**Kick-off: ducted quadrotor surveillance drone**

A small aircraft firm needs a camera drone that it can build to order for single customers, such as police forces, coast guards and plant operators. They watch crowds, fences and fires, and often take off beside vehicles. The blades must therefore be guarded all round at the sides. We expect 50 aircraft a year. This is a premium product: performance and repair come before price.

What it must do:

- Fit a trailer bay 2.1 m wide, 2.1 m long and 0.9 m high, ready to fly.
- Stay below the 25 kg class limit at take-off.
- Hover for 21 minutes on 44.4 V battery packs, which the firm's chargers serve.
- Give a full thrust of at least 1.8 times its weight, and fly at 12 m/s.
- Carry the customers' usual cameras: a 20x zoom block of 42 x 38 x 100 mm and a thermal core of 21 x 18 x 36 mm. They must look all round without end, and from 15 degrees above the horizon to 10 degrees past straight down, at 60 degrees a second.
- Keep the cameras at least 100 mm off the ground, for grass and gravel.
- Take a level drop of 150 mm onto hard ground without damage.
- Work in steady rain.
- Let the crew change batteries in the field without workshop tools.
- Let a workshop exchange one damaged rotor unit without disturbing the other three.
- Have a stop that cuts all drives even if the autopilot has failed, both by hand and by radio.

The firm works in formed and printed plastics and light metal. It cannot lay up composites, and it can pay for hard tooling only where many like pieces repay it.

**Design reasoning**

**Weight, thrust and the first load cases**

I set the design mass at 20 kg. Without composites the structure may grow, and my estimate runs to 23 kg, so I size lift and landing for 23 kg, or 226 N. Each rotor then carries 56 N in hover. For the structure I take 120 N of full thrust at each motor.

The other hard case is the drop. A leg that gives only 10 mm in a 150 mm fall stops the craft at a mean of (150 + 10) / 10 = 16 g. The gear must therefore be a spring.

**Four ducts or six**

Six rings of 700 mm would just fill the 2.1 m bay. With the same duct margins they give 1.74 m² of disc, against 1.57 m² for four rotors of 708 mm, and would save about 5% of hover power. They lose because they need half as many motors, controllers and ducts again, and leave only a 700 mm circle for batteries and cameras. Four rings of 800 mm leave a 224 mm lane for a long fuselage. The price is that the craft cannot lose a rotor and stay up. Over crowds it must therefore carry a parachute that first stops all rotors, which would catch its lines, and that opens even with autopilot and drives dead. This and the larger packs to lift it must fit into the 2 kg left below 25 kg.

**Rotors and the energy for 21 minutes**

Each rotor has three fixed-pitch blades on a direct-drive outrunner. Hover takes 2.1 N m at 2,700 rpm, against 2.7 N m rated. Full thrust is 117 N for 4.4 N m at 3,900 rpm, against a peak of 4.6 N m. The motor covers both directly, so it needs no reducer.

Shaft power in hover is 4 x 2.1 x 283 = 2,380 W, and I allow 2,800 W from the packs. Two packs of 14 Ah hold 2 x 44.4 x 14 = 1,243 Wh. Using 80% of that gives 21 minutes.

The blades are moulded in glass-filled nylon. At 600 a year they should repay two moulds, one for each hand. A blade of about 49 g with its centre at 189 mm pulls with 0.049 x 0.189 x 408² = 1.5 kN. Through the 90 mm² or so left beside the bolt's bush that is a mean of about 17 MPa. The peak at the hole's edge still has to be worked out against the fatigue strength of warm, damp nylon. Each blade swings on one bolt in a turned aluminium grip, which a 4 mm dowel holds in the hub.

**A duct that must not touch its blades**

The blade tips run 11 mm inside the duct. A single formed skin would be an open section that twists easily. I bond two ASA skins, 0.8 and 0.6 mm, into a closed box. Both are vacuum formed, since forming tools are cheap enough for 200 ducts a year. Each duct hangs from its own boom and two stays, so it moves with its motor when the boom bends.

**Booms that come off one at a time**

One tube across the fuselage would be simple, but it would tie two rotor units together. Instead each unit has its own aluminium boom, 25 x 1.5 mm, clamped in a milled cradle. The plain tube begins 422 mm from the motor: 120 x 422 / 614 mm³ = 82 MPa. The 20 x 0.8 mm tube of the stays would see 227 MPa there, close to its yield. A bonded sleeve doubles the wall under the root clamps.

The phase leads run inside the boom and unplug at the controller, so a whole rotor unit draws out sideways.

**A keel, because the cover must open**

A load-bearing shell would lose its top at every battery change. A folded 1.2 mm aluminium hat section therefore carries booms, legs, turret and packs. Two cross braces and the avionics tray close it against twist, and the braces also cool the motor controllers.

Belly and cover are vacuum-formed ASA. Nose, tail, pods and turret shells are printed in nylon, which gives lips and bosses without tools. The cover is held by four quarter-turn studs with coin slots. The packs sit aft of the middle to balance the turret.

**Legs as springs**

Each pair of legs is one aluminium bow of 32 x 16 x 1.5 mm tube from skid to skid, undrilled where it crosses the fuselage. Thin 7075 strips stiffen its middle. Blocks and straps clamp it under the keel, so four screws release a bent bow from the fuselage, and four more from the skids' brackets. I estimate 49 mm of spring travel in the 150 mm drop, which makes the mean stop (150 + 49) / 49 = 4 g. The skids are rotomoulded nylon, 980 mm apart.

**Pointing a 20x zoom**

A small geared motor would be lighter. But 0.1 mm of tooth play at a 20 mm radius is 0.3 degrees, a visible jump at full zoom. Both axes take a frameless 0.42 N m motor without gears.

Reaching 60 degrees a second in 0.1 s takes 10.5 rad/s². Even with all 1.6 kg of the panning mass at 96 mm, pan needs 1.6 x 0.096² x 10.5 = 0.15 N m. Tilt, with 0.9 kg at 92 mm, needs 0.08 N m.

Pan turns on two 6804 bearings 21 mm apart, with a slip ring for endless travel. Tilt has one 6801 bearing at each side. A brass weight of about 106 g, 73 mm behind the axis, balances the zoom camera's 240 g at 30 mm ahead, because nothing brakes the axis. Four gel mounts keep rotor vibration from the picture.

**Power, stop and rain**

Hover draws 63 A and full thrust about 190 A, shared by two fused packs. Full thrust thus puts 95 A through each pack's 90 A plug, so it is for short bursts only. One board feeds the motor controllers and the converters. Its main switch stays closed only while an arming switch under the tail and a relay in a separate radio receiver are both closed. Neither depends on the autopilot's software, but the receiver takes its 5 V through the autopilot, so its relay is a normally open one, which drops out when that supply fails.

Air enters at the nose and leaves by vents in the cover. A shield under the spine's vents leads rain outside the keel, and the low points have drains. An O-ring seals the camera ball.

**Putting it together**

The keel gets its nuts, bulkheads, power board and cradles first, then belly and legs. Each rotor unit is built on the bench and clamped in. Braces, avionics, nose and tail follow, then the finished turret, packs and cover. The rotor heads go on last, after the stop has been tried. To exchange a front rotor unit, first the turret and then the nose come off, because the turret's drum hides two of the nose's screws.

**Check against the brief**

- Bay: met, at 1,824 x 1,796 x 780 mm.
- Class limit: 20 kg by design and perhaps 23 kg as built, before the parachute, its packs and the stiffer ducts; to be weighed. At 25 kg hover takes (25 / 23)^1.5 = 1.13 times the power, so the 6.2 kg of packs gain about 0.8 kg. Whether the other 1.2 kg hold parachute and stiffer ducts is still to be checked.
- Hover: missed until the larger packs are chosen. The present ones give 21 minutes by calculation before the parachute and the stiffer ducts, with nothing spare, and only 21 / 1.13 = 19 minutes at 25 kg; to be tested.
- Thrust: to be tested. By calculation it is 4 x 117 / 226 = 2.1 times the weight, but at 25 kg only 1.9 times, 6% above the need, and a low pack will give less.
- Flight at 12 m/s: to be tested. The grip's shank is one weak spot. In 6061-T6 I estimate that it would near its fatigue limit at 15 m/s, and a broken shank throws a blade. The grips are therefore of 7075-T6, which lifts the fatigue strength from about 97 to 160 MPa.
- Side guard: missed in part. The duct stands above and below the blades all round, but its first vibration is estimated at 67 Hz, barely above the 65 Hz of full speed, so this needs an early test. A duct that resonates can hit the blades, so a deeper box must lift this to 78 Hz, a fifth above full speed. A push of about 240 N at the rim also closes the 11 mm gap, so the box must be sized for knocks too. Its depth is still to be worked out, and its extra weight must fit into the same 2 kg as the parachute.
- Watching crowds: missed until the parachute's size, place and release have been worked out.
- Cameras: both fit. Pan is endless, tilt runs from +20 to -110 degrees, and both drives are rated at 90 degrees a second. The movement is met, but the free view is missed in part: straight to the rear the belly hides what lies more than about 12 degrees above the horizon, and the legs, the skids and the rear ducts cross some of the picture. Does the buyer accept that the craft turns its nose to what is hidden there?
- Ground clearance: met with the legs unloaded, at 112 mm. Once they sag under the weight I estimate about 106 mm, which is to be measured at 25 kg.
- Drop of 150 mm: to be tested. At 23 kg the bows reach about their yield from 200 mm, with 55 mm of travel. At 25 kg they do so from (200 + 55) x 23 / 25 - 55 = 180 mm, and a harder landing bends them.
- Rain: to be tested.
- Battery change: met, with a coin.
- Exchange of one rotor unit: met, since the other three stay in place; a front unit takes longer, as turret and nose come off for it.
- Independent stop: by hand, met in the circuit; by radio, to be tested, also with the autopilot's supply cut.
- Workshop limits: met in the materials, as no piece is laid up. Whether 600 blades and 100 skids a year repay their moulds must still be costed.
- Price: not costed.

One more fault stays open. The soft turret mounts may let a 3 g sideways knock swing the turret until its neck, which has 4 mm of room, strikes the belly. The neck needs a soft stop or wider holes in belly and keel.

The model that follows still lacks the parachute with its packs, the stiffer ducts and this change at the neck. I will not release it before it has all three.

design.py (build123d, millimetres) builds the pieces and their assembly, and ends with product, the parts list, where each made piece names the folder of its shop programs. Its other words: bodies: what moves as one, the first standing still; joins: how the copies of a body hold; joints: a tree, each at 0 in the pose drawn; cables: drawn only; order: each copy with the way it comes from, and how far; show: about six seconds of the product at work; yearly: how many are made in a year; spec: the ratings, loads, sizes and flows of such a product; drives: what moves each axis; tools: tool points with their payload; balances: it walks, flies, swims or balances. Part 1 of 4:

FILE: design.py
"""Shrouded quadrotor camera drone. The nose points to -y, its left side is +x, the skids stand on z = 0."""

import math
from bisect import bisect
from collections import defaultdict
from functools import cache

from build123d import *


UP = (Align.CENTER, Align.CENTER, Align.MIN)
DOWN = (Align.CENTER, Align.CENTER, Align.MAX)
CLEAR = {2: 2.4, 3: 3.4, 4: 4.5, 5: 5.5}  # clearance holes, ISO 273 medium
PITCH = {2: 0.4, 3: 0.5, 4: 0.7, 5: 0.8}
CLINCH = {3: (4.2, 6.3, 1.5), 4: (5.4, 7.9, 2.0)}  # self-clinching nuts: hole, body, height
STANDOFF = {3: 4.2, 4: 7.1}  # self-clinching standoffs: body and hole
INSERT_D, INSERT_L = 5, 6  # heat-set insert M4, and its hole
WASHERS, WASHER_T = {4: (12, 4.3), 5: (15, 5.3)}, 1  # ISO 7093, under every head that clamps a formed skin
TAPPING, PILOT = 2.9, 2.3  # thread-forming screw and its hole in nylon
SUNK_HEAD = 6.72  # ISO 10642 M3
RIVET_D, RIVET_HOLE = 3.2, 3.3
GROMMETS = {14: (10, 18), 20: (15, 25)}  # by their hole: bore, flange
GROMMET_GROOVE, GROMMET_LIP = 1.5, 2
LEAD_IN, GLUE = 0.5, 0.1
SHAFT_GRIP, SHAFT_SLIP = 0.008, 0.014  # bearing seats k5 and g6; all outer rings slide in H7
SPRING_PRESS = 0.1  # a wave spring stands so far into each face that it presses on

# Rotor axes
ROTOR_X, ROTOR_Y, BOOM_Z = 512, 498, 523
BLADE_PHASE = (85, 5, 104, 107)  # front left, front right, rear right, rear left
SPIN = (-1, 1, -1, 1)  # 1: anticlockwise from above; diagonal rotors turn alike

# Nacelle: heights are above the boom's axis, the fuselage lies toward -x
RING_R, RING_THROAT, RING_TOP, RING_FOOT = 400, 362, 112, 18
RING_LIP, RING_DRAFT, RING_SKIRT = 11, 3, 5
RING_WALL, RING_SKIN, RING_LAP, RING_CONE_TOP, RING_COVES = 0.8, 0.6, 55, 94, (30, 10)
RING_BOLT_Z, RING_HOLE, RING_LAP_T = 35, 8.2, RING_WALL + GLUE + RING_SKIN
RING_BREATHER_D, RING_BREATHER_Z = 2, 58  # lets the closed box breathe, on its underside toward the fuselage
BOOM_D, BOOM_WALL, BOOM_ROOT_X, BOOM_TIP = 25, 1.5, 26, 46
BOOM_L = ROTOR_X - BOOM_ROOT_X + BOOM_TIP
BOOM_PORT, BOOM_PORT_X = 14, -34  # the phase leads leave the boom at its side
BOOM_BUSH_L, BOOM_SLEEVE_L, BOOM_SLEEVE_BORE = 4, 60, 19
STAY_D, STAY_WALL, STAY_IN, STAY_OUT, STAY_ANGLE = 20, 0.8, 62, 380, 60
HANGER_IN, HANGER_OUT, HANGER_WALL, HANGER_SLIT = 22, 15, 2.5, 1.5
HANGER_SOCKET_D, HANGER_SOCKET_L, HANGER_BORE, HANGER_FLOOR, HANGER_EAR, HANGER_PINCH = 28, 36, 24, 5, 15, 5.5
BUTTON_D, BUTTON_H, BUTTON_SPIGOT_D, BUTTON_SQUEEZE = 20, 7, 8, 0.1
BUTTON_SPIGOT = RING_LAP_T + HANGER_FLOOR - BUTTON_SQUEEZE
POD_R, POD_TOP, POD_FOOT, POD_WALL, POD_SEAM = 55, 61.5, -23, 1.6, 0.8
BULGE_END, BULGE_W, BULGE_TOP, BULGE_EDGE = 106, 78, 45, 15
BOOM_SOCKET_END, STAY_SOCKET_END = 141, 100
BRIDGE_H, BRIDGE_WALL, BRIDGE_FROM, BRIDGE_WELL = 34, 2, 6, 23
POD_FLOOR_T = 1
POD_FLOOR_SCREWS = ((-70, 33), (-70, -33), (38, 0))  # the third also pins the boom
CLAMP_W, CLAMP_H, CLAMP_T, CLAMP_GAP, CLAMP_BOLT = 42, 15.5, 8, 1, 16
MOUNT_T, MOUNT_RELIEF, MOUNT_PILOT_D, MOUNT_PILOT_H, MOUNT_WELL_D, MOUNT_KEY_Z = 5.5, 13, 23.9, 1.2, 18, 16
KEY_HOLE = 3.1  # takes the tip of a screw that clocks a boom
PHASE_PLUG_AT = (-52, 26, 4)  # beside the boom, over the pod's floor
MOTOR_Z = MOUNT_RELIEF + MOUNT_T
MOTOR_D, MOTOR_H, MOTOR_BASE_D, MOTOR_BASE_H, MOTOR_SHAFT = 90, 45, 58, 8, 12
MOTOR_STACK_D, MOTOR_STACK_Z, MOTOR_STACK_H, MOTOR_SLOTS = 81, 12, 17, 36
MOTOR_SPIGOT_D, MOTOR_SPIGOT_H, MOTOR_BOSS_D, MOTOR_BOSS_H, HUB_PCD = 10, 5, 34, 10, 20
MOTOR_BEARING = (12, 24, 6)  # 6901
BACKPLATE_Z, BACKPLATE_T = MOTOR_Z + MOTOR_H, 1.2
HUB_Z = BACKPLATE_Z + BACKPLATE_T
HUB_H, HUB_ARM, HUB_ARM_W, HUB_FILLET, HUB_CORE_D, HUB_BORE_DEPTH = 20, 40, 16, 7, 32, 21.5
PITCH_PIN, PITCH_PIN_GRIP = (4, HUB_H), 0.02  # dowel ISO 2338, pressed into the hub through the grip's reamed hole
TRIM_R, TRIM_HOLES = 42, 6  # for the screws that balance a rotor
BLADES, BLADE_AXIS = 3, 12  # the blades' axis lies so far above the hub's foot
GRIP_D, GRIP_L, GRIP_SHANK_D, GRIP_SHANK_L, GRIP_PIN, GRIP_PLAY = 20, 50, 12, 20, 10, 0.03
GRIP_FORK, GRIP_FLATS, GRIP_SLOT, GRIP_BOLT = 25, 13, 6.1, 38
BLADE_BOLT_R, BLADE_HOLE, BLADE_BUSH_D = HUB_ARM + GRIP_BOLT, 5.1, 7
TANG_W, TANG_T, TANG_GATE, TANG_END, BLADE_BLEND = 24, 6, 67, 92, 40
BLADE = [  # radius, chord, thickness, pitch angle: 117 N for 4.4 N m at 3900 rpm
    (TANG_GATE, 10, TANG_T, 0), (71, 19, TANG_T, 0), (BLADE_BOLT_R, TANG_W, TANG_T, 0), (TANG_END, TANG_W, TANG_T, 0),
    (104, 27, 5.7, 6), (120, 40, 5, 16), (140, 53, 4.4, 20.5), (170, 55, 4.4, 18), (210, 49, 4.1, 15),
    (260, 40, 3.5, 12.5), (310, 31, 2.8, 10.5), (340, 25, 2.3, 10), (350, 19, 1.9, 9.5), (354, 10, 1.4, 9.5)]
SPINNER = [(55, 0), (54, 26), (48.5, 56), (38, 85), (25, 107), (13, 119), (4.5, 122)]  # radius, height
SPINNER_WALL, SPINNER_NOTCH, SPINNER_TUBE_D, SPINNER_BORE, SPINNER_SEAT = 1, 23, 9.7, 7.6, 37
SPINNER_PEG, SPINNER_PEG_R, SPINNER_PEG_ANGLE = 3, 51, 30  # keys it to the backplate

# Fuselage, on the inside of its skin: y, chine height, half width at the chine, height of the stub wing's root,
# half width and height of the shoulder, half width and height of the spine, half width and height of the belly
HULL = [
    (-835, 506, 8, 508, 7, 509, 4, 510, 7, 502),
    (-828, 506, 33, 513, 30, 518, 17, 521, 30, 494),
    (-805, 507, 63, 522, 59, 535, 36, 541, 58, 484),
    (-760, 511, 95, 537, 88, 558, 54, 567, 87, 466),
    (-690, 520, 112, 557, 102, 585, 62, 596, 104, 443),
    (-600, 536, 110, 575, 100, 603, 63, 616, 106, 427),
    (-500, 545, 105, 585, 96, 609, 63, 627, 102, 424),
    (-420, 545, 111, 585, 99, 611, 63, 636, 104, 424),
    (-340, 545, 132, 585, 104, 613, 63, 649, 107, 424),
    (-260, 545, 175, 586, 110, 616, 62, 665, 110, 424),
    (-190, 545, 224, 588, 115, 619, 60, 679, 112, 424),
    (-110, 545, 255, 590, 119, 621, 57, 686, 112, 424),
    (0, 545, 264, 592, 120, 622, 52, 686, 112, 424),
    (110, 545, 256, 591, 118, 622, 46, 676, 112, 424),
    (190, 545, 222, 589, 113, 621, 41, 663, 112, 424),
    (260, 545, 172, 587, 108, 620, 37, 650, 110, 424),
    (340, 545, 130, 585, 102, 620, 36, 638, 107, 424),
    (420, 545, 110, 585, 99, 621, 38, 631, 104, 424),
    (500, 545, 104, 585, 97, 620, 42, 628, 101, 424),
    (570, 545, 103, 584, 96, 618, 44, 625, 99, 424),
    (680, 550, 94, 582, 87, 610, 42, 618, 86, 455),
    (790, 562, 64, 581, 59, 598, 29, 605, 56, 512),
    (855, 572, 31, 580, 28, 588, 14, 592, 27, 554),
    (872, 575, 8, 577, 7, 578, 4, 579, 7, 571)]
CHINE_Z, BELLY_Z, NOSE_SEAM, TAIL_SEAM, SEAM_GAP = 545, 424, -480, 560, 0.3
SKIN = 1.2
LIP_L, LIP_T, LIP_PLAY, LIP_SCREW, LIP_BOSS_D, LIP_BOSS_H, LIP_BOSS_PLAY = 16, 1.6, 0.6, 9, 9, 9, 0.2
LIP_SCREWS = (0.18, 0.455, 0.545, 0.82)  # round the belly from chine to chine: two in its sides, two in its floor
SKIRT_H, SKIRT_PLAY, SKIRT_DRAFT, JOGGLE = 7, 0.3, 3, 0.008
TAB_Y, TAB_L, TAB_T, TAB_PLAY = 260, 24, 1.6, 0.4
STUD_D, STUD_HEAD, STUD_L, RECEPTACLE_D, RECEPTACLE_L, RECEPTACLE_BOSS_D = 4, 9, 9, 7, 8, 12  # quarter-turn fasteners
STUD_CAM = 2  # lead of a stud's spiral cam, which draws 0.5 mm in the quarter turn
SHIELD_DROP, SHIELD_T, SHIELD_W, SHIELD_RAMP, SHIELD_FLANGE = 12, 1, 208, 24, 8
DRAIN_D, DRAINS = 4, (-300, 120, 400)
FIN_WALL = 1.2
FIN = [(590, 567, 826, 52), (612, 570, 820, 42), (626, 578, 812, 29), (644, 596, 807, 21), (680, 626, 812, 18), (730, 662, 822, 15), (780, 699, 833, 11)]  # z, leading and trailing edge, thickness
NOSE_VENT_AT, NOSE_VENT_TURN, NOSE_VENT_L, NOSE_VENT_R = (72, -790, 503), 42, 74, (5, 14)
NOSE_PORT_D, NOSE_PORT_Z = 3, 515
SPINE_VENTS, SPINE_VENT_D = (-38, 60), 62
WING_VENT_AT, WING_VENT_D = (200, 42), 40
MESH_T, MESH_LAP, MESH_PITCH, MESH_HOLE, MESH_BOND = 1, 6, 8, 6, 0.2
BOOM_HOLE, NECK_HOLE, BLOCK_PLAY = 28, 64, 1.5
SWITCH_Y, SWITCH_HOLE, SWITCH_BOSS_D, SWITCH_BOSS_T = 815, 12.2, 20, 3  # under the tail, outside all rotors
LUG_W, LUG_DEPTH, LUG_DOWN, LUG_UP, LUG_SCREW = 20, 16, 13, 19, 0.02

# Keel
KEEL_T, KEEL_BEND, KEEL_END, KEEL_HALF, KEEL_FLANGE = 1.2, 1.5, 530, 80, 94
KEEL_FOOT = 16  # length of the standoffs that the belly hangs on
CRADLE_DROP, CRADLE_W, CRADLE_RAIL, CRADLE_FOOT_T, CRADLE_CORNER, CRADLE_SCREW_Y, CRADLE_TAP = 17.5, 50, 5, 3, 6.5, 19, 11
ROOT_CLAMPS, ROOT_KEY_X, ROOT_KEY_Z = (36, 72), 54, -4
FLOOR_Z, FLANGE_Z, FLANGE_SCREW_X, SCREW_PAIR = BELLY_Z + KEEL_FOOT, BOOM_Z - CRADLE_DROP, 88, 16
PACK_SIZE, PACK_Y, PACK_PAD_T, BELT_W, BELT_T, BELT_PITCH = (76, 190, 106), 120, 1, 25, 1.2, 140
BED_L, BED_T, BED_TUNNEL, BED_RAIL, BED_SCREW_X, BAY_PLAY, STOP_PAD_Z = 150, 4, (27, 1.8), 9, 66, 0.5, 28
BED_W = BED_TUNNEL[0] + 2 * BED_RAIL
BAY = PACK_SIZE[1] / 2 + BAY_PLAY + PACK_PAD_T  # from the packs' middle to the padded bulkheads that stop them
BULKHEADS = ((-505, -1), (PACK_Y - BAY, -1), (PACK_Y + BAY, 1), (505, 1))  # y, and the way its flanges point
BULKHEAD_T, BULKHEAD_BEND, BULKHEAD_H, BULKHEAD_RELIEF, BULKHEAD_FLANGE, BULKHEAD_TAB, BULKHEAD_NOTCH = 0.8, 1, 62, 4, 15, 24, (12, 14)
RIVET_IN, RIVET_X, RIVET_HEIGHTS = 8.5, 50, (11, 52)
BRACES, BRACE_SCREW_Y, BRACE_W, BRACE_T = (-346, 342), 110, 14, 1.5
ESC_SIZE, ESC_X, ESC_SCREWS, ESC_SOCKET = (32, 42, 18), 18, 28, 4  # two stand on each brace
BELLY_SCREWS = [(x, y) for y in (-450, -150, 190, 490) for x in (-38, 38)]
FLOOR_WINDOWS = [(-310, 70), (-188, 46), (120, 84), (345, 100), (442, 54)]  # y, length
WALL_WINDOWS = [(-440, 90), (-335, 84), (-165, 80), (-55, 100), (72, 76), (168, 76), (350, 84), (450, 80)]  # y, length
FLOOR_WINDOW_W, WALL_WINDOW_H = 110, 34
TRAY_Y, TRAY_L, TRAY_T, TRAY_SCREW_Y, TRAY_PORT = -130, 186, 1.2, 85, 20
BOARD_Y, BOARD_SIZE, BOARD_SCREWS, BOARD_HOLE, BOARD_STANDOFF = -46, (120, 100, 2), (110, 90), 3.2, 8
PLUGS = {"XT90": (21, 10, 27), "XT60": (16, 8, 22), "XT30": (10, 5, 17), "MT60": (15, 14, 24)}  # mated
PLUG_GRIP = 0.05  # a socket is so much tighter than its plug
PHASE_PINS = ((-3.5, -2.5), (3.5, -2.5), (0, 3.5))  # of an MT60
PLUG_PINS, PLUG_HOLES = {"XT90": 11, "XT60": 7.2, "XT30": 5}, {"XT90": 5.2, "XT60": 4.5, "XT30": 1.8}
PLUGS_AT = {"XT90": [(24, 39), (-24, 39)], "XT60": [(42, -26), (-42, -26), (-42, 0), (42, 0)], "XT30": [(-16, -42), (0, -42), (30, -42)]}
SENSE_AT, LOOP_AT = (-22, -22), ((20, -20), (28.5, -20))  # the power board's sockets for the autopilot, the switch and the stop receiver
PILOT_SIZE, PILOT_AT, PILOT_PAD_T = (44, 84, 30), (0, -90), 6
RADIO_SIZE, RADIO_AT, RECEIVER_SIZE, RECEIVER_AT = (36, 66, 18), (-52, -90), (24, 44, 12), (52, -70)
CONVERTER_SIZE, CONVERTERS_AT = (24, 42, 14), ((-58, -185), (58, -185), (52, -125))
GNSS_D, GNSS_H, GNSS_AT, MAST_D, MAST_H, MAST_FOOT_D, MAST_SCREWS, MAST_PORT_Z = 60, 16, (0, -180), 14, 132, 40, 28, 18

# Landing gear
SKID_X, SKID_Y, SKID_W, SKID_WALL, SKID_EDGE = 490, 10, 37, 2, 6
SKID_CROWN, SKID_ARCH, SKID_SLOPE, SKID_KNEE, SKID_TOE_R, SKID_TOE_ANGLE, SKID_TIP = 118, 1350, 12, 525, 100, 20, 580
SKID_SOLE_ARCH, SKID_SOLE_SLOPE, SKID_SOLE_R, SKID_TIP_H = 1900, 9.5, 90, 30
SKID_SLOTS = [(10, 150, 18), (172, 256, 18), (452, 505, 13)]  # from, to, width
SKID_SLOT_R, SKID_EYE_D, SKID_EYE_AT, BUMPER_T = 5, 12, (38, 84), 6
SKID_COLLAR_W, SKID_COLLAR_H, SKID_COLLAR_GAP = 8, 1.5, 2
SKID_DRAIN_S = 480  # a drain in the sole beside each heel, just clear of the ground
SLEEVE_D, SLEEVE_WALL = 8, 1.5  # keep the bolts from crushing legs and skids
SADDLE_S, SADDLE_L, SADDLE_T, SADDLE_BEND, SADDLE_DROP, SADDLE_PLAY = 355, 158, 2, 2, 36, 0.1
SADDLE_BOLTS, SADDLE_BOLT_DROP, SADDLE_CORNER = 96, 24, 8
LEG_W, LEG_T, LEG_WALL, LEG_EDGE = 32, 16, 1.5, 5
LEG_BEND, LEG_MIDDLE_BEND = 50, 100  # three times the tube's depth
LEG_SWEEP, LEG_LEAN, LEG_SLOPE, LEG_KNEE_Z, LEG_LIFT = 14, 8, 35, 204, 6
LEG_FOOT_BOLTS = (28, 58)
LEG_ROOT_Z, DOUBLER_T, DOUBLER_W, DOUBLER_TIP_W, DOUBLER_TAPER, DOUBLER_END = 412, 1, 22, 8, 120, 170
BLOCK_AT, BLOCK_W, BLOCK_T, BLOCK_BOLTS, BLOCK_CORNER, BLOCK_WINDOW, BLOCK_SQUEEZE, STRAP_T = 68, 52, 10, 42, 4.5, (28, 11), 0.2, 3
GUSSET_T, GUSSET_H, GUSSET_BASE, GUSSET_FLARE, GUSSET_CORNER, SOCKET_T = 2, 70, 64, 34, 2, 1.2
GUSSET_TOP = LEG_W + 2 * (SADDLE_PLAY + SOCKET_T)

# Turret: heights are above the ball's centre, the cameras look along -y
TURRET_Y, TURRET_Z, PAN_POSE = -424, 204, -28
DRUM_R, DRUM_FOOT, DRUM_TOP, DRUM_WALL, DRUM_FLOOR, DRUM_SCREW_Z, LID_T = 106, 108, 192, 1.6, 3, 172, 1.6
NECK_D, NECK_BORE, NECK_PCD, LID_RISE = 56, 24, 42, 19
NECK_WEB, NECK_THREAD, NECK_BARREL, NECK_PLUG_TOP, NECK_SOCKET_FOOT, PANEL_NUT_T = 3, 16, 9, 32, -15, 3  # the turret's connector, M16 x 1
RIB_T, RIB_H = 2, 12
DAMPER_D, DAMPER_H, DAMPER_GRID, TURRET_PLATE_T, TURRET_PLATE_ARM = 18, 15, (128, 128), 3, (28, 12)  # as loaded
NECK_TOP = FLOOR_Z + DAMPER_H - TURRET_Z
YOKE_R, YOKE_WALL, YOKE_TOP, YOKE_NECK_R, YOKE_ROOF, YOKE_GAP, CHEEK_T = 96, 1.8, 106, 70, 4, 54, 3
CAP_X, CAP_RIM_T, CAP_OPENING, CAP_PCD, CAP_SEAT = 80, 3, 85, 92, 82
BALL_R, BALL_HALF, BALL_WALL, FACE_Y, FACE_SPIGOT_D, FACE_SPIGOT_L, FACE_PCD = 92, 52, 1.5, 77, 84, 9, 92
BALL_SIDE, BALL_FLOOR, STOP_PIN_IN, SEAL, SEAL_SQUEEZE = 7.2, 1.8, 11, (79, 3), 0.2  # blind holes and their floor; O-ring, bore x cord
BALL_RIBS, BALL_RIB_T, YOKE_WEB_Y, YOKE_WEB_T = 8, 1.2, 52, 2
WINDOW_RECESS, WINDOW_Y, WINDOW_T = 60, 85, 2
DAY_WINDOW, HEAT_WINDOW = (36, -10), (18, 19)  # diameter, height
DAY_CAMERA, HEAT_CAMERA, CAMERA_Y, SHELF_T = (42, 100, 38), (21, 36, 18), 80, 2.5
BOX_H, BOX_WALL, BOX_PLAY, BOX_CORNER = 63, 1.5, 0.8, 3
VIDEO_SIZE, WEIGHT_D, WEIGHT_L, WEIGHT_Y = (50, 40, 12), 30, 18, 82
GIMBAL_BOARD, GIMBAL_BOARD_X, GIMBAL_BOARD_SCREWS, GIMBAL_BOARD_LIFT = (44, 50, 9), 66, 42, 4
# Both turret axes take a frameless motor 50 x 14; lengths run from the face that the shaft is bolted to
STATOR_D, STATOR_BORE, STATOR_FROM, STATOR_TO, WINDING, STATOR_RIM = 50, 35, 10, 24, 4, 1.6
ROTOR_BORE, ROTOR_FROM, ROTOR_TO, AIR_GAP, BOND = 26, 8, 26, 0.6, 0.04
CASE_D, CASE_FROM, CASE_FLANGE_D, CASE_PCD, CASE_ROOM_D, CASE_ROOM_TO = 55, 2.5, 73, 65, 48.5, 29
TILT_CASE_FLANGE, PAN_CASE_FLANGE = (9, 12), (5, 10)
STOP_R, STOP_PIN, STOP_ANGLE, TILT_RANGE, STOP_SPARE = 40, (4, 16), 135, (-110, 20), 3
LEAD_HOLE, LEAD_HOLE_AT, SHAFT_PILOT_D, SHAFT_PILOT, SHAFT_SHOULDER_D, SHAFT_PCD = 4, 26.5, 18, 2, 29, 37
TILT_BEARING, TILT_SHAFT_BORE, TILT_FLANGE, TILT_NECK_D, TILT_CASE_TO, TILT_LIP_D = (12, 21, 5), 8, (45, 3), 14.5, 36, 18.5  # 6801
TILT_SPRING, PAN_SPRING = (20.6, 17, 0.25, 1.5), (31.6, 26.4, 0.4, 1.2)  # wave springs: outside, bore, strip, fitted height
IDLER_CASE_TO, IDLER_END_D, IDLER_ROOM_D = 37, 28, 29
SENSOR_BOARD, SENSOR_SCREWS, SENSOR_HOLE = (34, 22, 1.0), 28, 2.2
PAN_BEARING, PAN_SHAFT_BORE, PAN_FLANGE, PAN_NECK_D, PAN_BEARING_FROM, PAN_LIP_D = (20, 32, 7), 12, (46, 5), 23, 31, 27  # 6804
PAN_SPREAD, PAN_BARREL_D, PAN_BARREL_FROM, PAN_JOURNAL_END = 21, 44, 32, 3
PAN_MAGNET, PAN_ENCODER = (19, 15, 4), (29, 15, 2)  # the bearings pass over the magnet
PAN_CASE_TO = PAN_BEARING_FROM + PAN_SPREAD + PAN_BEARING[2]
PAN_SHAFT_TO = PAN_CASE_TO + PAN_JOURNAL_END + PAN_MAGNET[2]
CIRCLIP_GROOVE, CIRCLIP_T = (19, 1.3), 1.2  # DIN 471 20 x 1.2
PAN_CAP_PCD, PAN_CAP_ROOM, PAN_CAP_H, PAN_CAP_ROOF, PAN_CAP_SKIRT = 38, 30, 10, 2, 3
SLIP_RING_D, SLIP_RING_L, SLIP_RING_FLANGE, SLIP_RING_PILOT, SLIP_RING_SHAFT = 22, 20, (44.5, 2.4), 1.5, (8, 10)
CAMERA_CABLE, CABLE_SEAL_SQUEEZE = 2.5, 0.45


def sin(degrees):
    return math.sin(math.radians(degrees))


def cos(degrees):
    return math.cos(math.radians(degrees))


def tan(degrees):
    return math.tan(math.radians(degrees))


def circle_of(radius, count, start=0):
    """Evenly spaced points on a circle."""
    return [(radius * cos(start + 360 * k / count), radius * sin(start + 360 * k / count)) for k in range(count)]


def grid_of(across, along, x=0, y=0):
    """The corners of a rectangle."""
    return [(x + i * across / 2, y + j * along / 2) for i in (-1, 1) for j in (-1, 1)]


def between(rows, at):
    """The row at a place, on curves that pass through the given rows and never overshoot them."""
    def rate(i):
        return [(v - u) / (rows[i + 1][0] - rows[i][0]) for u, v in zip(rows[i], rows[i + 1])]

    def slope(i):
        if i in (0, len(rows) - 1):
            return rate(min(i, len(rows) - 2))
        return [2 * p * q / (p + q) if p * q > 0 else 0 for p, q in zip(rate(i - 1), rate(i))]

    k = min(max(bisect([r[0] for r in rows], at) - 1, 0), len(rows) - 2)
    h = rows[k + 1][0] - rows[k][0]
    t = (at - rows[k][0]) / h
    return [(1 + 2 * t) * (1 - t) ** 2 * a + t * (1 - t) ** 2 * h * p + t * t * (3 - 2 * t) * b + t * t * (t - 1) * h * q
            for a, b, p, q in zip(rows[k], rows[k + 1], slope(k), slope(k + 1))]


def steps(first, last, count):
    return [first + (last - first) * k / count for k in range(count + 1)]


def turned(outline):
    """A closed outline of (radius, z), ready to revolve about z."""
    with BuildSketch(Plane.XZ, mode=Mode.PRIVATE) as half:
        Polygon(*outline, align=None)
    return half.sketch


# ---------------------------------------------------------------- fuselage

def hull_point(y, side, u):
    """The inside of the skin at y; side 1 lies above the chine, -1 below; u runs from the left chine (0) to the right (1)."""
    _, chine, w, root, body, shoulder, spine, top, belly, bottom = between(HULL, y)
    if side > 0:
        edge, rise = 0.6 * (root - chine), top - shoulder
        half = [(w, chine), (w - 0.07 * edge, chine + edge), (body + 0.2 * (w - body), root), (0.96 * body, shoulder),
                (spine + 0.35 * (body - spine), shoulder + 0.3 * rise), (spine, top - 0.06 * rise), (0, top + 0.02 * rise)]
    else:
        deep = chine - bottom
        half = [(w, chine), (w - 0.014 * deep, chine - 0.2 * deep), (belly + 0.1 * (w - belly), chine - 0.4 * deep),
                (belly - 0.04 * deep, chine - 0.75 * deep), (0.85 * belly, bottom), (0, bottom)]
    net = [Vector(x, y, z) for x, z in half] + [Vector(-x, y, z) for x, z in half[-2::-1]]
    spans = len(net) - 2
    k = min(max(int(u * spans), 0), spans - 1)
    t = u * spans - k
    start = net[k] if k == 0 else (net[k] + net[k + 1]) / 2
    end = net[k + 2] if k == spans - 1 else (net[k + 1] + net[k + 2]) / 2
    return start * (1 - t) ** 2 + net[k + 1] * (2 * t * (1 - t)) + end * (t * t)


def hull_normal(y, side, u):
    across = hull_point(y, side, u + 1e-4) - hull_point(y, side, u - 1e-4)
    along = hull_point(y + 1, side, u) - hull_point(y - 1, side, u)
    return (along.cross(across) * side).normalized()


def hull_at(y, side, u, out):
    """The point in the section at y that lies so far outside the skin's inner face."""
    on_chine = u in (0, 1)
    n = hull_normal(y, 1 if on_chine else side, u)
    return hull_point(y, side, u) + Vector(n.X, 0, 0 if on_chine else n.Z) * (out / max(n.X ** 2 + n.Z ** 2, 0.7))


def hull_edge(y, side, out, first=0, last=1, count=None):
    count = count or (44 if side > 0 else 36)
    return Edge.make_spline([hull_at(y, side, u, out) for u in steps(first, last, count)], parameters=list(range(count + 1)))


def hull_section(y, out):
    return Wire([hull_edge(y, 1, out), hull_edge(y, -1, out)])


def hull_sheet(stations, side, inner, outer, **span):
    """A sheet of even thickness that follows the skin."""
    wires = []
    for y in stations:
        a, b = hull_edge(y, side, outer, **span), hull_edge(y, side, inner, **span)
        wires.append(Wire([a, Edge.make_line(a @ 1, b @ 1), b, Edge.make_line(b @ 0, a @ 0)]))
    return Solid.make_loft(wires)


@cache
def hull_end(tip, seam, out):
    """The nose or the tail as one solid, with its sections closer together toward the tip."""
    return Solid.make_loft([Pos(0, math.copysign(1, seam) * out * (1 - t) ** 3) * hull_section(tip + (seam - tip) * t ** 1.8, out) for t in steps(0, 1, 16)])


def skin_seat(y, side, u):
    """A plane on the outside of the skin, for the head of a screw."""
    n = hull_normal(y, side, u)
    return Plane(hull_point(y, side, u) + n * SKIN, z_dir=n)


def lip_seats(seam):
    """Where the cover (first) and the belly are fastened to the lip of the nose or the tail."""
    y = seam - math.copysign(LIP_SCREW, seam)
    return [skin_seat(y, 1, 0.5), *[skin_seat(y, -1, u) for u in LIP_SCREWS]]


def lug_seats():
    return [skin_seat(0, 1, LUG_SCREW), skin_seat(0, 1, 1 - LUG_SCREW)]


def stud_seats():
    return [lip_seats(NOSE_SEAM)[0], lip_seats(TAIL_SEAM)[0], *lug_seats()]


def switch_seat():
    return skin_seat(SWITCH_Y, -1, 0.5).offset(LEAD_IN)


def end_cone(tip, seam):
    """A hollow nose or tail, with the lip that reaches under cover and belly."""
    way = math.copysign(1, seam)
    rim = seam + way * SEAM_GAP
    with BuildPart(mode=Mode.PRIVATE) as cone:
        add(hull_end(tip, rim, SKIN))
        add(hull_end(tip - way * 2 * SKIN, rim - way, 0), mode=Mode.SUBTRACT)
        root = rim + way * 3
        extrude(Face(hull_section(root, SKIN / 2), [hull_section(root, -LIP_PLAY - LIP_T - 1)]), 3, dir=(0, -way, 0))
        extrude(Face(hull_section(rim, -LIP_PLAY), [hull_section(rim, -LIP_PLAY - LIP_T)]).moved(Pos(0, 2 * way)), LIP_L + 2, dir=(0, -way, 0))
        stud, *screws = lip_seats(seam)
        with BuildPart():  # the belly's bosses are trimmed straight, so that they slide into it
            with Locations(*screws):
                Cylinder(LIP_BOSS_D / 2, SKIN + LIP_BOSS_H, align=DOWN)
            extrude(Face(hull_section(rim, -LIP_BOSS_PLAY)), LIP_L, dir=(0, -way, 0), mode=Mode.INTERSECT)
        with Locations(*screws):
            Cylinder(PILOT / 2, SKIN + LIP_BOSS_H, align=DOWN, mode=Mode.SUBTRACT)
        with Locations(stud.offset(-SKIN - LIP_BOSS_PLAY)):
            Cylinder(RECEPTACLE_BOSS_D / 2, LIP_BOSS_H, align=DOWN)
            Cylinder((RECEPTACLE_D + GLUE) / 2, LIP_BOSS_H, align=DOWN, mode=Mode.SUBTRACT)
        with Locations(skin_seat(root + way * DRAIN_D, -1, 0.5)):
            Cylinder(DRAIN_D / 2, 4 * SKIN, mode=Mode.SUBTRACT)
    return cone.part


def nose_vent_plane():
    """Looks out of the left nose vent; its x runs aft."""
    return Plane(NOSE_VENT_AT, x_dir=(cos(NOSE_VENT_TURN), sin(NOSE_VENT_TURN), 0), z_dir=(sin(NOSE_VENT_TURN), -cos(NOSE_VENT_TURN), 0))


def nose_vent(lap=0):
    """The teardrop of the left nose vent, as a prism through the skin."""
    small, large = NOSE_VENT_R[0] + lap, NOSE_VENT_R[1] + lap
    lean = math.degrees(math.asin((large - small) / NOSE_VENT_L))
    front, rear = -NOSE_VENT_L / 2, NOSE_VENT_L / 2
    a, b = (front - small * sin(lean), small * cos(lean)), (rear - large * sin(lean), large * cos(lean))
    with BuildPart(mode=Mode.PRIVATE) as vent:
        with BuildSketch(nose_vent_plane()):
            with BuildLine():
                Line(a, b)
                ThreePointArc(b, (rear + large, 0), (b[0], -b[1]))
                Line((b[0], -b[1]), (a[0], -a[1]))
                ThreePointArc((a[0], -a[1]), (front - small, 0), a)
            make_face()
        extrude(amount=32, both=True)
    return vent.part


@cache
def make_nose():
    with BuildPart() as nose:
        add(end_cone(HULL[0][0], NOSE_SEAM))
        add(nose_vent(), mode=Mode.SUBTRACT)
        add(nose_vent().mirror(Plane.YZ), mode=Mode.SUBTRACT)
        with Locations(Pos(0, HULL[0][0], NOSE_PORT_Z) * Rot(90, 0, 0)):  # air for the barometer
            Cylinder(NOSE_PORT_D / 2, 30, mode=Mode.SUBTRACT)
        with BuildSketch(Plane.YZ):  # slots for the front booms, open to the rear
            with Locations((-ROTOR_Y + BOOM_HOLE, BOOM_Z)):
                SlotCenterToCenter(2 * BOOM_HOLE, BOOM_HOLE)
        extrude(amount=ROTOR_X / 2, both=True, mode=Mode.SUBTRACT)
    return nose.part


def fin_body(wall, heights):
    sections = []
    for z in heights:
        _, front, rear, thick = between(FIN, z)
        front, rear, half = front + 2 * wall, rear - 12 * wall, thick / 2 - wall
        points = [Vector(half * sin(a) * (0.93 + 0.36 * cos(a)), (front + rear) / 2 - (rear - front) / 2 * cos(a), z) for a in range(0, 360, 20)]
        sections.append(Wire([Edge.make_spline(points, periodic=True, parameters=list(range(19)))]))
    return Solid.make_loft(sections)


@cache
def make_tail():
    """Tail cone and fin in one."""
    foot, top = FIN[0][0], FIN[-1][0]
    with BuildPart() as tail:
        add(end_cone(HULL[-1][0], TAIL_SEAM))
        add(fin_body(0, steps(foot, top, 16)) - hull_end(HULL[-1][0] - SKIN, TAIL_SEAM - 30, SKIN / 2))
        add(fin_body(FIN_WALL, steps(foot - 4, top - 2, 16)), mode=Mode.SUBTRACT)
        with Locations(switch_seat()):
            Cylinder(SWITCH_BOSS_D / 2, SWITCH_BOSS_T, align=DOWN)
            Cylinder(SWITCH_HOLE / 2, SWITCH_BOSS_T, align=DOWN, mode=Mode.SUBTRACT)
    return tail.part


MID_STATIONS = steps(NOSE_SEAM, TAIL_SEAM, 40)
TOP_VENTS = [(0, y, SPINE_VENT_D) for y in SPINE_VENTS] + [(s * WING_VENT_AT[0], WING_VENT_AT[1], WING_VENT_D) for s in (1, -1)]


def cover_line(y, out):
    """The cover's section so far outside its inner face: the crown, and at each side the joggle and the skirt."""
    crown = hull_edge(y, 1, out, JOGGLE, 1 - JOGGLE)
    x = hull_at(y, 1, 0, SKIN + SKIRT_PLAY + out).X
    left, right = ([crown @ end, Vector(s * x, y, CHINE_Z + out / 4), Vector(s * (x + SKIRT_H * tan(SKIRT_DRAFT)), y, CHINE_Z - SKIRT_H)] for end, s in ((0, 1), (1, -1)))
    return crown, left, right


@cache
def make_cover():
    """The top shell, which lifts off for the batteries. Its skirt sheds the rain outside the belly."""
    sections = []
    for y in MID_STATIONS:
        (outer, *outer_sides), (inner, *inner_sides) = cover_line(y, SKIN), cover_line(y, 0)
        left, right = (Wire.make_polygon(a + b[::-1], close=False) for a, b in zip(outer_sides, inner_sides))
        sections.append(Wire([outer, *right.edges(), inner, *left.edges()]))
    with BuildPart() as cover:
        add(Solid.make_loft(sections))
        for x, y, d in TOP_VENTS:
            with Locations((x, y, CHINE_Z)):
                Cylinder(d / 2, 200, align=UP, mode=Mode.SUBTRACT)
        with Locations(*stud_seats()):
            Cylinder(CLEAR[STUD_D] / 2, 4 * SKIN, mode=Mode.SUBTRACT)
    return cover.part


@cache
def make_left_cover_tab():
    """Bonded into the cover; the belly's rim stands between it and the skirt."""
    sections = []
    for y in steps(-TAB_Y - TAB_L / 2, -TAB_Y + TAB_L / 2, 2):
        a, b = (Edge.make_spline([*[hull_at(y, 1, u, -GLUE - t) for u in steps(4.5 * JOGGLE, JOGGLE, 3)], hull_at(y, 1, 0, -TAB_PLAY - t),
                                  hull_at(y, -1, 2 * JOGGLE, -3 * TAB_PLAY - t)]) for t in (0, TAB_T))
        sections.append(Wire([a, Edge.make_line(a @ 1, b @ 1), b, Edge.make_line(b @ 0, a @ 0)]))
    with BuildPart() as tab:
        add(Solid.make_loft(sections))
    return tab.part


@cache
def make_right_cover_tab():
    with BuildPart() as tab:
        add(make_left_cover_tab().mirror(Plane.YZ))
    return tab.part


def shield_lines(out, run_on=0):
    """Sections of the rain shield, so far above its underside: flange, ramp, roof, ramp, flange."""
    front, rear = (y + way * SPINE_VENT_D / 2 for y, way in zip(SPINE_VENTS, (-1, 1)))
    flange = (SHIELD_RAMP + SHIELD_FLANGE + run_on, SHIELD_RAMP)
    drops = [*[(front - k, GLUE) for k in flange], (front, SHIELD_DROP), (rear, SHIELD_DROP), *[(rear + k, GLUE) for k in flange[::-1]]]
    return [hull_edge(y, 1, out - SHIELD_T - between(drops, y)[1], 0.18, 0.82, 32) for y in steps(drops[0][0], drops[-1][0], 48)]


@cache
def make_rain_shield():
    """A roof under the spine's vents: air passes round its sides, and rain runs off them outside the keel."""
    sections = [Wire([a, Edge.make_line(a @ 1, b @ 1), b, Edge.make_line(b @ 0, a @ 0)]) for a, b in zip(shield_lines(SHIELD_T), shield_lines(0))]
    with BuildPart() as shield:
        add(Solid.make_loft(sections))
        Box(SHIELD_W, 2 * KEEL_END, FIN[-1][0], align=UP, mode=Mode.INTERSECT)
    return shield.part


def belly_holes():
    """A plane outside the belly, the diameter and the depth of each of its drilled holes."""
    def under(x, y):
        return Plane((x, y, BELLY_Z - SKIN), z_dir=(0, 0, -1))

    holes = [(under(x, y), CLEAR[4], 6) for x, y in BELLY_SCREWS] + [(under(0, y), DRAIN_D, 6) for y in DRAINS]
    holes += [(seat, CLEAR[3], 6) for seam in (NOSE_SEAM, TAIL_SEAM) for seat in lip_seats(seam)[1:]]
    return holes + [(Plane((s * 110, ROTOR_Y, BOOM_Z), z_dir=(s, 0, 0)), BOOM_HOLE, 16) for s in (1, -1)]


def belly_slots():
    """The leg blocks pass through these."""
    with BuildSketch(mode=Mode.PRIVATE) as slots:
        with Locations(*[Pos(0, 0, -LEG_ROOT_Z) * leg_root(sx, sy).location * Pos(BLOCK_AT, 0) for sx, sy in CORNERS]):
            RectangleRounded(BLOCK_T + 2 * BLOCK_PLAY, BLOCK_W + 2 * BLOCK_PLAY, BLOCK_CORNER)
    return slots.sketch


@cache
def make_belly():
    with BuildPart() as belly:
        add(hull_sheet(MID_STATIONS, -1, 0, SKIN))
        split(bisect_by=Plane.XY.offset(CHINE_Z - SEAM_GAP / 2), keep=Keep.BOTTOM)
        with Locations((0, TURRET_Y, BELLY_Z)):
            Cylinder(NECK_HOLE / 2, 6 * SKIN, mode=Mode.SUBTRACT)
        extrude(Pos(0, 0, LEG_ROOT_Z) * belly_slots(), FLOOR_Z - LEG_ROOT_Z, mode=Mode.SUBTRACT)
        for plane, d, depth in belly_holes():
            with Locations(plane.offset(1)):
                Cylinder(d / 2, depth + 1, align=DOWN, mode=Mode.SUBTRACT)
    return belly.part


def mesh_holes(inside):
    """The places of a honeycomb's holes, as far as inside(x, y) allows."""
    places = [((i + j % 2 / 2) * MESH_PITCH, j * MESH_PITCH * cos(30)) for i in range(-7, 8) for j in range(-6, 7)]
    return [p for p in places if inside(*p)]


def top_mesh(centres, d, first, last):
    """A grille that is bonded under vents of the cover."""
    reach = d / 2 + MESH_LAP
    (x, front), rear = centres[0], centres[-1][1]
    with BuildPart(mode=Mode.PRIVATE) as mesh:
        add(hull_sheet(steps(front - reach - 2, rear + reach + 2, 6), 1, -MESH_BOND - MESH_T, -MESH_BOND, first=first, last=last, count=14))
        with BuildSketch(Plane.XY.offset(CHINE_Z)):
            with Locations((x, (front + rear) / 2)):
                RectangleRounded(2 * reach, rear - front + 2 * reach, reach - 1)
            with Locations(*centres):
                with Locations(*mesh_holes(lambda u, v: math.hypot(u, v) < d / 2 - 1)):
                    RegularPolygon(MESH_HOLE / 2, 6, major_radius=False, rotation=30, mode=Mode.SUBTRACT)
        extrude(amount=200, mode=Mode.INTERSECT)
    return mesh.part


@cache
def make_spine_mesh():
    with BuildPart() as mesh:
        add(top_mesh([(0, y) for y in SPINE_VENTS], SPINE_VENT_D, 0.37, 0.63))
    return mesh.part


@cache
def make_left_wing_mesh():
    with BuildPart() as mesh:
        add(top_mesh([WING_VENT_AT], WING_VENT_D, 0.055, 0.135))
    return mesh.part


@cache
def make_right_wing_mesh():
    with BuildPart() as mesh:
        add(make_left_wing_mesh().mirror(Plane.YZ))
    return mesh.part


@cache
def make_left_nose_mesh():
    def in_vent(u, v):
        share = min(max(u / NOSE_VENT_L + 0.5, 0), 1)
        return math.hypot(u - (share - 0.5) * NOSE_VENT_L, v) < NOSE_VENT_R[0] + share * (NOSE_VENT_R[1] - NOSE_VENT_R[0]) + 0.5

    with BuildPart() as mesh:
        add(nose_vent(MESH_LAP / 2) & hull_end(HULL[0][0] + 2 * SKIN + 0.5, NOSE_SEAM, -MESH_BOND))
        add(hull_end(HULL[0][0] + 2 * SKIN + 2, NOSE_SEAM, -MESH_BOND - MESH_T), mode=Mode.SUBTRACT)
        with BuildSketch(nose_vent_plane()):
            with Locations(*mesh_holes(lambda u, v: in_vent(u, v) and in_vent(u, abs(v) + 3))):
                RegularPolygon(MESH_HOLE / 2, 6, major_radius=False, rotation=30)
        extrude(amount=40, both=True, mode=Mode.SUBTRACT)
    return mesh.part


@cache
def make_right_nose_mesh():
    with BuildPart() as mesh:
        add(make_left_nose_mesh().mirror(Plane.YZ))
    return mesh.part


@cache
def make_cover_lug():
    """Bonded inside the tip of a stub wing; locates the cover and takes its stud."""
    upper = [hull_at(LUG_W / 2, 1, u, -GLUE) for u in steps(0, 0.04, 5)]
    lower = [hull_at(LUG_W / 2, -1, u, -GLUE) for u in steps(0, 0.04, 5)]
    back = upper[0].X - LUG_DEPTH
    with BuildPart() as lug:
        with BuildSketch(Plane.XZ):
            with BuildLine():
                Spline(*[(p.X, p.Z) for p in upper])
                Spline(*[(p.X, p.Z) for p in lower])
                Polyline((upper[-1].X, upper[-1].Z), (back, upper[-1].Z), (back, lower[-1].Z), (lower[-1].X, lower[-1].Z))
            make_face()
            with Locations((back, CHINE_Z + (LUG_UP - LUG_DOWN) / 2)):
                Rectangle(60, LUG_UP + LUG_DOWN, mode=Mode.INTERSECT)
        extrude(amount=LUG_W / 2, both=True)
        with Locations(lug_seats()[0]):
            Cylinder((RECEPTACLE_D + GLUE) / 2, SKIN + LIP_BOSS_H, align=DOWN, mode=Mode.SUBTRACT)
    return lug.part


# ---------------------------------------------------------------- nacelles

def ring_line(inset):
    """The duct's section, so far under its outer face: foot, start of the flare, its crown, the edge of the lip, and the radii of flare and lip."""
    crown = RING_R - RING_LIP
    flare = (crown - RING_THROAT - (RING_TOP - RING_FOOT) * tan(RING_DRAFT)) / (1 / cos(RING_DRAFT) - tan(RING_DRAFT))
    big, small = flare - inset, RING_LIP - inset
    start = (crown - big * cos(RING_DRAFT), RING_TOP - flare + big * sin(RING_DRAFT))
    foot = (RING_THROAT + inset / cos(RING_DRAFT), RING_FOOT)
    return foot, start, (crown, RING_TOP - inset), (crown + small, RING_TOP - RING_LIP), big, small


def ring_seat(angle=0):
    """On the duct's inner face where a hanger is bolted; z points out through the wall."""
    r = RING_THROAT + (RING_BOLT_Z - RING_FOOT) * tan(RING_DRAFT)
    return Rot(0, 0, angle) * Pos(r, 0, RING_BOLT_Z) * Rot(0, 90 + RING_DRAFT, 0)


HANGER_ANGLES = (180, STAY_ANGLE, -STAY_ANGLE)
RING_BREATHER = ring_seat(HANGER_ANGLES[0]) * Pos(RING_BOLT_Z - RING_BREATHER_Z, 0, 0)


@cache
def make_ring():
    with BuildPart() as ring:
        with BuildSketch(Plane.XZ):
            with BuildLine():
                ends = []
                for inset in (0, RING_WALL):
                    foot, start, crown, edge, big, small = ring_line(inset)
                    hem = (edge[0], edge[1] - RING_SKIRT)
                    Line(foot, start)
                    RadiusArc(start, crown, big)
                    RadiusArc(crown, edge, small)
                    Line(edge, hem)
                    ends.append((foot, hem))
                Line(ends[0][0], ends[1][0])
                Line(ends[0][1], ends[1][1])
            make_face()
        revolve(axis=Axis.Z)
        with Locations(*[ring_seat(a) for a in HANGER_ANGLES]):
            Cylinder(RING_HOLE / 2, 6 * RING_WALL, mode=Mode.SUBTRACT)
    return ring.part


def duct_skin_line():
    """The face of the outer skin that lies toward the duct: lap, cone, and the rim that is bonded into the lip's hem."""
    foot, rim = ring_line(RING_WALL + GLUE)[0], RING_R - RING_LAP_T
    return [foot, (foot[0] + (RING_LAP - RING_FOOT) * tan(RING_DRAFT), RING_LAP), (rim - (RING_TOP - RING_LIP - RING_CONE_TOP) * tan(RING_DRAFT), RING_CONE_TOP), (rim, RING_TOP - RING_LIP)]


@cache
def make_duct_skin():
    """Closes the duct's lip into a box: 240 N at the rim close the blades' tip gap, and its first mode lies at 67 Hz."""
    with BuildPart() as skin:
        with BuildSketch(Plane.XZ):
            with BuildLine():
                FilletPolyline(*duct_skin_line(), radius=RING_COVES)
                offset(amount=RING_SKIN, side=Side.RIGHT)
            make_face()
        revolve(axis=Axis.Z)
        with Locations(*[ring_seat(a) for a in HANGER_ANGLES]):
            Cylinder(RING_HOLE / 2, 4 * RING_LAP_T, mode=Mode.SUBTRACT)
        with Locations(RING_BREATHER):
            Cylinder(RING_BREATHER_D / 2, 6 * RING_LAP_T, align=UP, mode=Mode.SUBTRACT)
    return skin.part


def hanger_pinch(d):
    """Under the head of a hanger's pinch screw."""
    return Pos(RING_THROAT + (HANGER_OUT - HANGER_IN) / 2, HANGER_PINCH, -d / 2 - HANGER_WALL - 3.5) * Rot(-90, 0, 0)


def hanger(d):
    """A slit sleeve for a tube of diameter d, and above it the socket that the duct is bolted to."""
    length, middle = HANGER_IN + HANGER_OUT, RING_THROAT + (HANGER_OUT - HANGER_IN) / 2
    with BuildPart(mode=Mode.PRIVATE) as fitting:
        with Locations(ring_seat() * Pos(0, 0, 1)):  # trimmed to the duct's curve below
            Cylinder(HANGER_SOCKET_D / 2, HANGER_SOCKET_L + 1, align=DOWN)
        with Locations((RING_THROAT - HANGER_IN / 2 + 1, 0, d / 2)):
            Box(HANGER_IN + 2, 12, RING_BOLT_Z - d / 2, align=UP)
        revolve(turned([(0, 0), (RING_THROAT - RING_FOOT * tan(RING_DRAFT), 0), (RING_THROAT + (RING_TOP - RING_FOOT) * tan(RING_DRAFT), RING_TOP), (0, RING_TOP)]).rotate(Axis.Z, 180),
                Axis.Z, mode=Mode.INTERSECT)
        with Locations(Pos(middle, 0, 0) * Rot(0, 90, 0)):
            Cylinder(d / 2 + HANGER_WALL, length)
        with BuildSketch(Plane.XZ):
            with Locations((middle, -d / 2 - HANGER_WALL - 1)):
                RectangleRounded(16, 14, 3)
        extrude(amount=HANGER_EAR / 2, both=True)
        with Locations(Pos(middle, 0, 0) * Rot(0, 90, 0)):
            Cylinder(d / 2 + 0.05, length, mode=Mode.SUBTRACT)
        chamfer([e for e in fitting.edges(Select.LAST).filter_by(GeomType.CIRCLE) if abs(e.radius - d / 2 - 0.05) < 0.01], LEAD_IN)
        with Locations((middle, 0, 0)):
            Box(length, HANGER_SLIT, d + HANGER_EAR, align=DOWN, mode=Mode.SUBTRACT)
        with Locations(hanger_pinch(d)):
            Cylinder(3.1, HANGER_EAR, align=UP, mode=Mode.SUBTRACT)
            Cylinder(CLEAR[3] / 2, HANGER_PINCH, align=DOWN, mode=Mode.SUBTRACT)
            Cylinder(PILOT / 2, HANGER_EAR, align=DOWN, mode=Mode.SUBTRACT)
        with Locations(ring_seat()):
            Cylinder(RING_HOLE / 2, HANGER_FLOOR, align=DOWN, mode=Mode.SUBTRACT)
            with Locations((0, 0, -HANGER_FLOOR)):
                Cylinder(HANGER_BORE / 2, HANGER_SOCKET_L, align=DOWN, mode=Mode.SUBTRACT)
    return fitting.part


@cache
def make_boom_hanger():
    with BuildPart() as fitting:
        add(hanger(BOOM_D))
    return fitting.part


@cache
def make_stay_hanger():
    with BuildPart() as fitting:
        add(hanger(STAY_D))
    return fitting.part


BUTTON_OUTLINE = [(BUTTON_SPIGOT_D / 2 - 0.3, -BUTTON_SPIGOT), (BUTTON_SPIGOT_D / 2, 0.3 - BUTTON_SPIGOT), (BUTTON_SPIGOT_D / 2, 0), (BUTTON_D / 2, 0),
                  (BUTTON_D / 2, BUTTON_H - 2), (BUTTON_D / 2 - 2, BUTTON_H)]


@cache
def make_ring_button():
    """The nut outside the duct. Its spigot passes through wall and hanger and stops the washer, so the screw is tight on metal."""
    with BuildPart() as button:
        revolve(turned([(2.5, -BUTTON_SPIGOT), *BUTTON_OUTLINE, (2.5, BUTTON_H)]), Axis.Z)
    return button.part


BOOM_AXIS = BOOM_L - BOOM_TIP  # from the root to the rotor

ROOT_KEY, BOOM_PIN, BOOM_PORT_AT = ROOT_KEY_X - BOOM_ROOT_X, BOOM_AXIS + POD_FLOOR_SCREWS[2][0], BOOM_AXIS + BOOM_PORT_X


@cache
def make_boom():
    with BuildPart() as boom:
        with BuildSketch(Plane.YZ):
            Circle(BOOM_D / 2)
            Circle(BOOM_D / 2 - BOOM_WALL, mode=Mode.SUBTRACT)
        extrude(amount=BOOM_L)
        for x, way in ((BOOM_AXIS, UP), (BOOM_PIN, DOWN)):
            with Locations((x, 0, 0)):
                Cylinder(KEY_HOLE / 2, BOOM_D, align=way, mode=Mode.SUBTRACT)
        with Locations(Pos(ROOT_KEY, 0, ROOT_KEY_Z) * Rot(90, 0, 0)):
            Cylinder(KEY_HOLE / 2, 2 * BOOM_D, mode=Mode.SUBTRACT)
        with Locations(Pos(BOOM_PORT_AT, 0, 0) * Rot(-90, 0, 0)):
            Cylinder(BOOM_PORT / 2, BOOM_D, align=UP, mode=Mode.SUBTRACT)
    return boom.part


BOOM_SLEEVE_R = BOOM_D / 2 - BOOM_WALL - GLUE
BOOM_SLEEVE = [(BOOM_SLEEVE_R, 0), (BOOM_SLEEVE_R, BOOM_SLEEVE_L - LEAD_IN), (BOOM_SLEEVE_R - LEAD_IN, BOOM_SLEEVE_L)]


@cache
def make_boom_sleeve():
    """Bonded into a boom's root, where it doubles the wall under both clamps."""
    with BuildPart() as sleeve:
        add(revolve(turned([(BOOM_SLEEVE_BORE / 2, 0), *BOOM_SLEEVE, (BOOM_SLEEVE_BORE / 2, BOOM_SLEEVE_L)]), Axis.Z, mode=Mode.PRIVATE).rotate(Axis.Y, 90))
        with Locations(Pos(ROOT_KEY - BOOM_BUSH_L, 0, ROOT_KEY_Z) * Rot(90, 0, 0)):
            Cylinder(CLEAR[4] / 2, BOOM_D, mode=Mode.SUBTRACT)
    return sleeve.part


@cache
def make_stay():
    with BuildPart() as stay:
        with BuildSketch(Plane.YZ):
            Circle(STAY_D / 2)
            Circle(STAY_D / 2 - STAY_WALL, mode=Mode.SUBTRACT)
        extrude(amount=STAY_OUT - STAY_IN)
    return stay.part


def pod_plan(inset):
    with BuildSketch(mode=Mode.PRIVATE) as plan:
        Circle(POD_R - inset)
        with Locations((-BULGE_END / 2, 0)):
            SlotOverall(BULGE_END - 2 * inset, BULGE_W - 2 * inset)
    return plan.sketch


def pod_body(inset):
    """The motor's barrel, and toward the boom the bulge for its plug and the slack of its leads."""
    with BuildPart(mode=Mode.PRIVATE) as body:
        with BuildSketch(Plane.XY.offset(POD_FOOT - inset)):
            with Locations((-BULGE_END / 2 + 12, 0)):
                SlotOverall(BULGE_END + 24 - 2 * inset, BULGE_W - 2 * inset)
        extrude(amount=BULGE_TOP - POD_FOOT)
        fillet(body.edges().group_by(Axis.Z)[-1], BULGE_EDGE - inset)
        with Locations(Pos(0, 0, POD_FOOT - inset)):
            Cylinder(POD_R - inset, POD_TOP - POD_FOOT + 2 * inset, align=UP)
        fillet([e for e in body.edges(Select.NEW) if e.center().Z > POD_FOOT + 5], 9 + inset)
    return body.part


def pod_bridge():
    """A box round the motor's clamps that carries both stays to the tip of the boom."""
    def plan(inset):
        with BuildSketch(mode=Mode.PRIVATE) as crescent:
            Circle(POD_R - (POD_WALL + 0.6 if inset else POD_WALL / 2))
            with Locations((BRIDGE_FROM + inset, 0)):
                Rectangle(POD_R, 2 * POD_R, align=(Align.MIN, Align.CENTER), mode=Mode.INTERSECT)
            RectangleRounded(2 * (BRIDGE_WELL + inset), 2 * (BRIDGE_WELL + inset), 3 + inset, mode=Mode.SUBTRACT)
        return crescent.sketch

    with BuildPart(mode=Mode.PRIVATE) as bridge:
        extrude(plan(0), BRIDGE_H / 2, both=True)
        with BuildPart(mode=Mode.SUBTRACT):
            extrude(plan(BRIDGE_WALL), BRIDGE_H / 2 - BRIDGE_WALL, both=True)
            with Locations(Rot(0, 90, 0)):
                Cylinder(BOOM_D / 2 + BRIDGE_WALL + GLUE, POD_R, align=UP, mode=Mode.SUBTRACT)
            Box(2 * POD_R, 8, BRIDGE_H, mode=Mode.SUBTRACT)
            with Locations(*[Rot(0, 0, a) for a in HANGER_ANGLES[1:]]):
                Box(2 * POD_R, BRIDGE_WALL, BRIDGE_H, mode=Mode.SUBTRACT)
        with Locations(*[Pos(x, s * y, 0) * Rot(0, 90, 0) for s in (1, -1) for x, y in ((BRIDGE_FROM, 38), (BRIDGE_WELL, 18.5))]):  # lets the powder out
            Cylinder(2.5, 3 * BRIDGE_WALL, mode=Mode.SUBTRACT)
    return bridge.part


@cache
def make_pod():
    boom, stay = BOOM_D / 2, STAY_D / 2
    with BuildPart() as pod:
        add(pod_body(0))
        add(revolve(turned([(0, BULGE_END - 12), (boom + 9, BULGE_END - 12), (boom + 3.5, BULGE_END + 7), (boom + 3, BOOM_SOCKET_END), (0, BOOM_SOCKET_END)]),
                    Axis.Z, mode=Mode.PRIVATE).rotate(Axis.Y, -90))
        cone = revolve(turned([(0, POD_R - 8), (stay + 8, POD_R - 8), (stay + 3.5, POD_R + 12), (stay + 1.8, STAY_SOCKET_END), (0, STAY_SOCKET_END)]), Axis.Z, mode=Mode.PRIVATE)
        for angle in HANGER_ANGLES[1:]:
            add(cone.rotate(Axis.Y, 90).rotate(Axis.Z, angle))
        add(pod_body(POD_WALL), mode=Mode.SUBTRACT)
        add(pod_bridge())
        with Locations((POD_R, 0, POD_FOOT)):  # the seam down its outer side
            Cylinder(POD_SEAM / 2, POD_TOP - POD_FOOT, align=UP, mode=Mode.SUBTRACT)
        for turn, r, floor, mouth in [(180, boom, -BOOM_TIP - LEAD_IN, BOOM_SOCKET_END)] + [(a, stay, STAY_IN, STAY_SOCKET_END) for a in HANGER_ANGLES[1:]]:
            bore = turned([(0, floor), (r + GLUE, floor), (r + GLUE, mouth - LEAD_IN), (r + GLUE + LEAD_IN, mouth), (0, mouth)])
            add(revolve(bore, Axis.Z, mode=Mode.PRIVATE).rotate(Axis.Y, 90).rotate(Axis.Z, turn), mode=Mode.SUBTRACT)
        with Locations(*[(x, y, POD_FOOT) for x, y in POD_FLOOR_SCREWS]):
            Cylinder(5, 10, align=UP)
            Cylinder(PILOT / 2, 13, align=UP, mode=Mode.SUBTRACT)
    return pod.part


def pod_floor_plan():
    with BuildSketch(mode=Mode.PRIVATE) as plan:
        add(pod_plan(0))
        with Locations(*POD_FLOOR_SCREWS):
            Circle(CLEAR[3] / 2, mode=Mode.SUBTRACT)
        with PolarLocations(32, 8, 22.5):  # cooling air and drainage
            SlotOverall(22, 6, mode=Mode.SUBTRACT)
        with Locations((-74, 0)):
            with GridLocations(1, 13, 1, 3):
                SlotOverall(32, 6, mode=Mode.SUBTRACT)
    return plan.sketch


@cache
def make_pod_floor():
    with BuildPart() as floor:
        extrude(pod_floor_plan(), POD_FLOOR_T)
    return floor.part


def clamp_plan():
    with BuildSketch(mode=Mode.PRIVATE) as plan:
        with Locations((0, CLAMP_GAP / 2)):
            Rectangle(CLAMP_W, CLAMP_H - CLAMP_GAP / 2, align=(Align.CENTER, Align.MIN))
        Circle(BOOM_D / 2, mode=Mode.SUBTRACT)
    return plan.sketch


@cache
def make_clamp():
    """Half a tube clamp; the tube's axis is z, and the half lies toward +y."""
    with BuildPart() as clamp:
        extrude(clamp_plan(), CLAMP_T / 2, both=True)
        chamfer(clamp.edges().filter_by(GeomType.CIRCLE), LEAD_IN)  # no sharp edge bears on the tube
        with Locations(Plane.XZ):
            with GridLocations(2 * CLAMP_BOLT, 1, 2, 1):
                Cylinder(CLEAR[4] / 2, 2 * CLAMP_H, mode=Mode.SUBTRACT)
    return clamp.part


MOTOR_SCREWS = grid_of(2 * CLAMP_BOLT, 2 * CLAMP_BOLT)  # the motor's base: 4 x M4 on a 45 circle, round a 24 bore
MOUNT_L = 2 * CLAMP_BOLT + CLAMP_T


@cache
def make_motor_mount():
    """Sits on the boom with two saddles and centres the motor; a screw in its well clocks it on the boom."""
    with BuildPart() as mount:
        with Locations((0, 0, CLAMP_GAP / 2)):
            Box(MOUNT_L, CLAMP_W, MOTOR_Z - CLAMP_GAP / 2, align=UP)
        with Locations((0, 0, MOTOR_Z)):
            Cylinder(MOUNT_PILOT_D / 2, MOUNT_PILOT_H, align=UP)
        Box(MOUNT_L - 2 * CLAMP_T, CLAMP_W, MOUNT_RELIEF, align=UP, mode=Mode.SUBTRACT)
        Cylinder(BOOM_D / 2, MOUNT_L, rotation=(0, 90, 0), mode=Mode.SUBTRACT)
        with Locations((0, 0, MOUNT_KEY_Z)):
            Cylinder(MOUNT_WELL_D / 2, MOUNT_T, align=UP, mode=Mode.SUBTRACT)
            Cylinder(1.5, MOUNT_T, align=DOWN, mode=Mode.SUBTRACT)
        with Locations(*MOTOR_SCREWS):
            Cylinder(CLEAR[4] / 2, MOTOR_Z, align=UP, mode=Mode.SUBTRACT)
    return mount.part


HUB_SCREWS = circle_of(HUB_PCD / 2, 4, 45)  # the motor's bell: spigot 10, 4 x M4 on a 20 circle
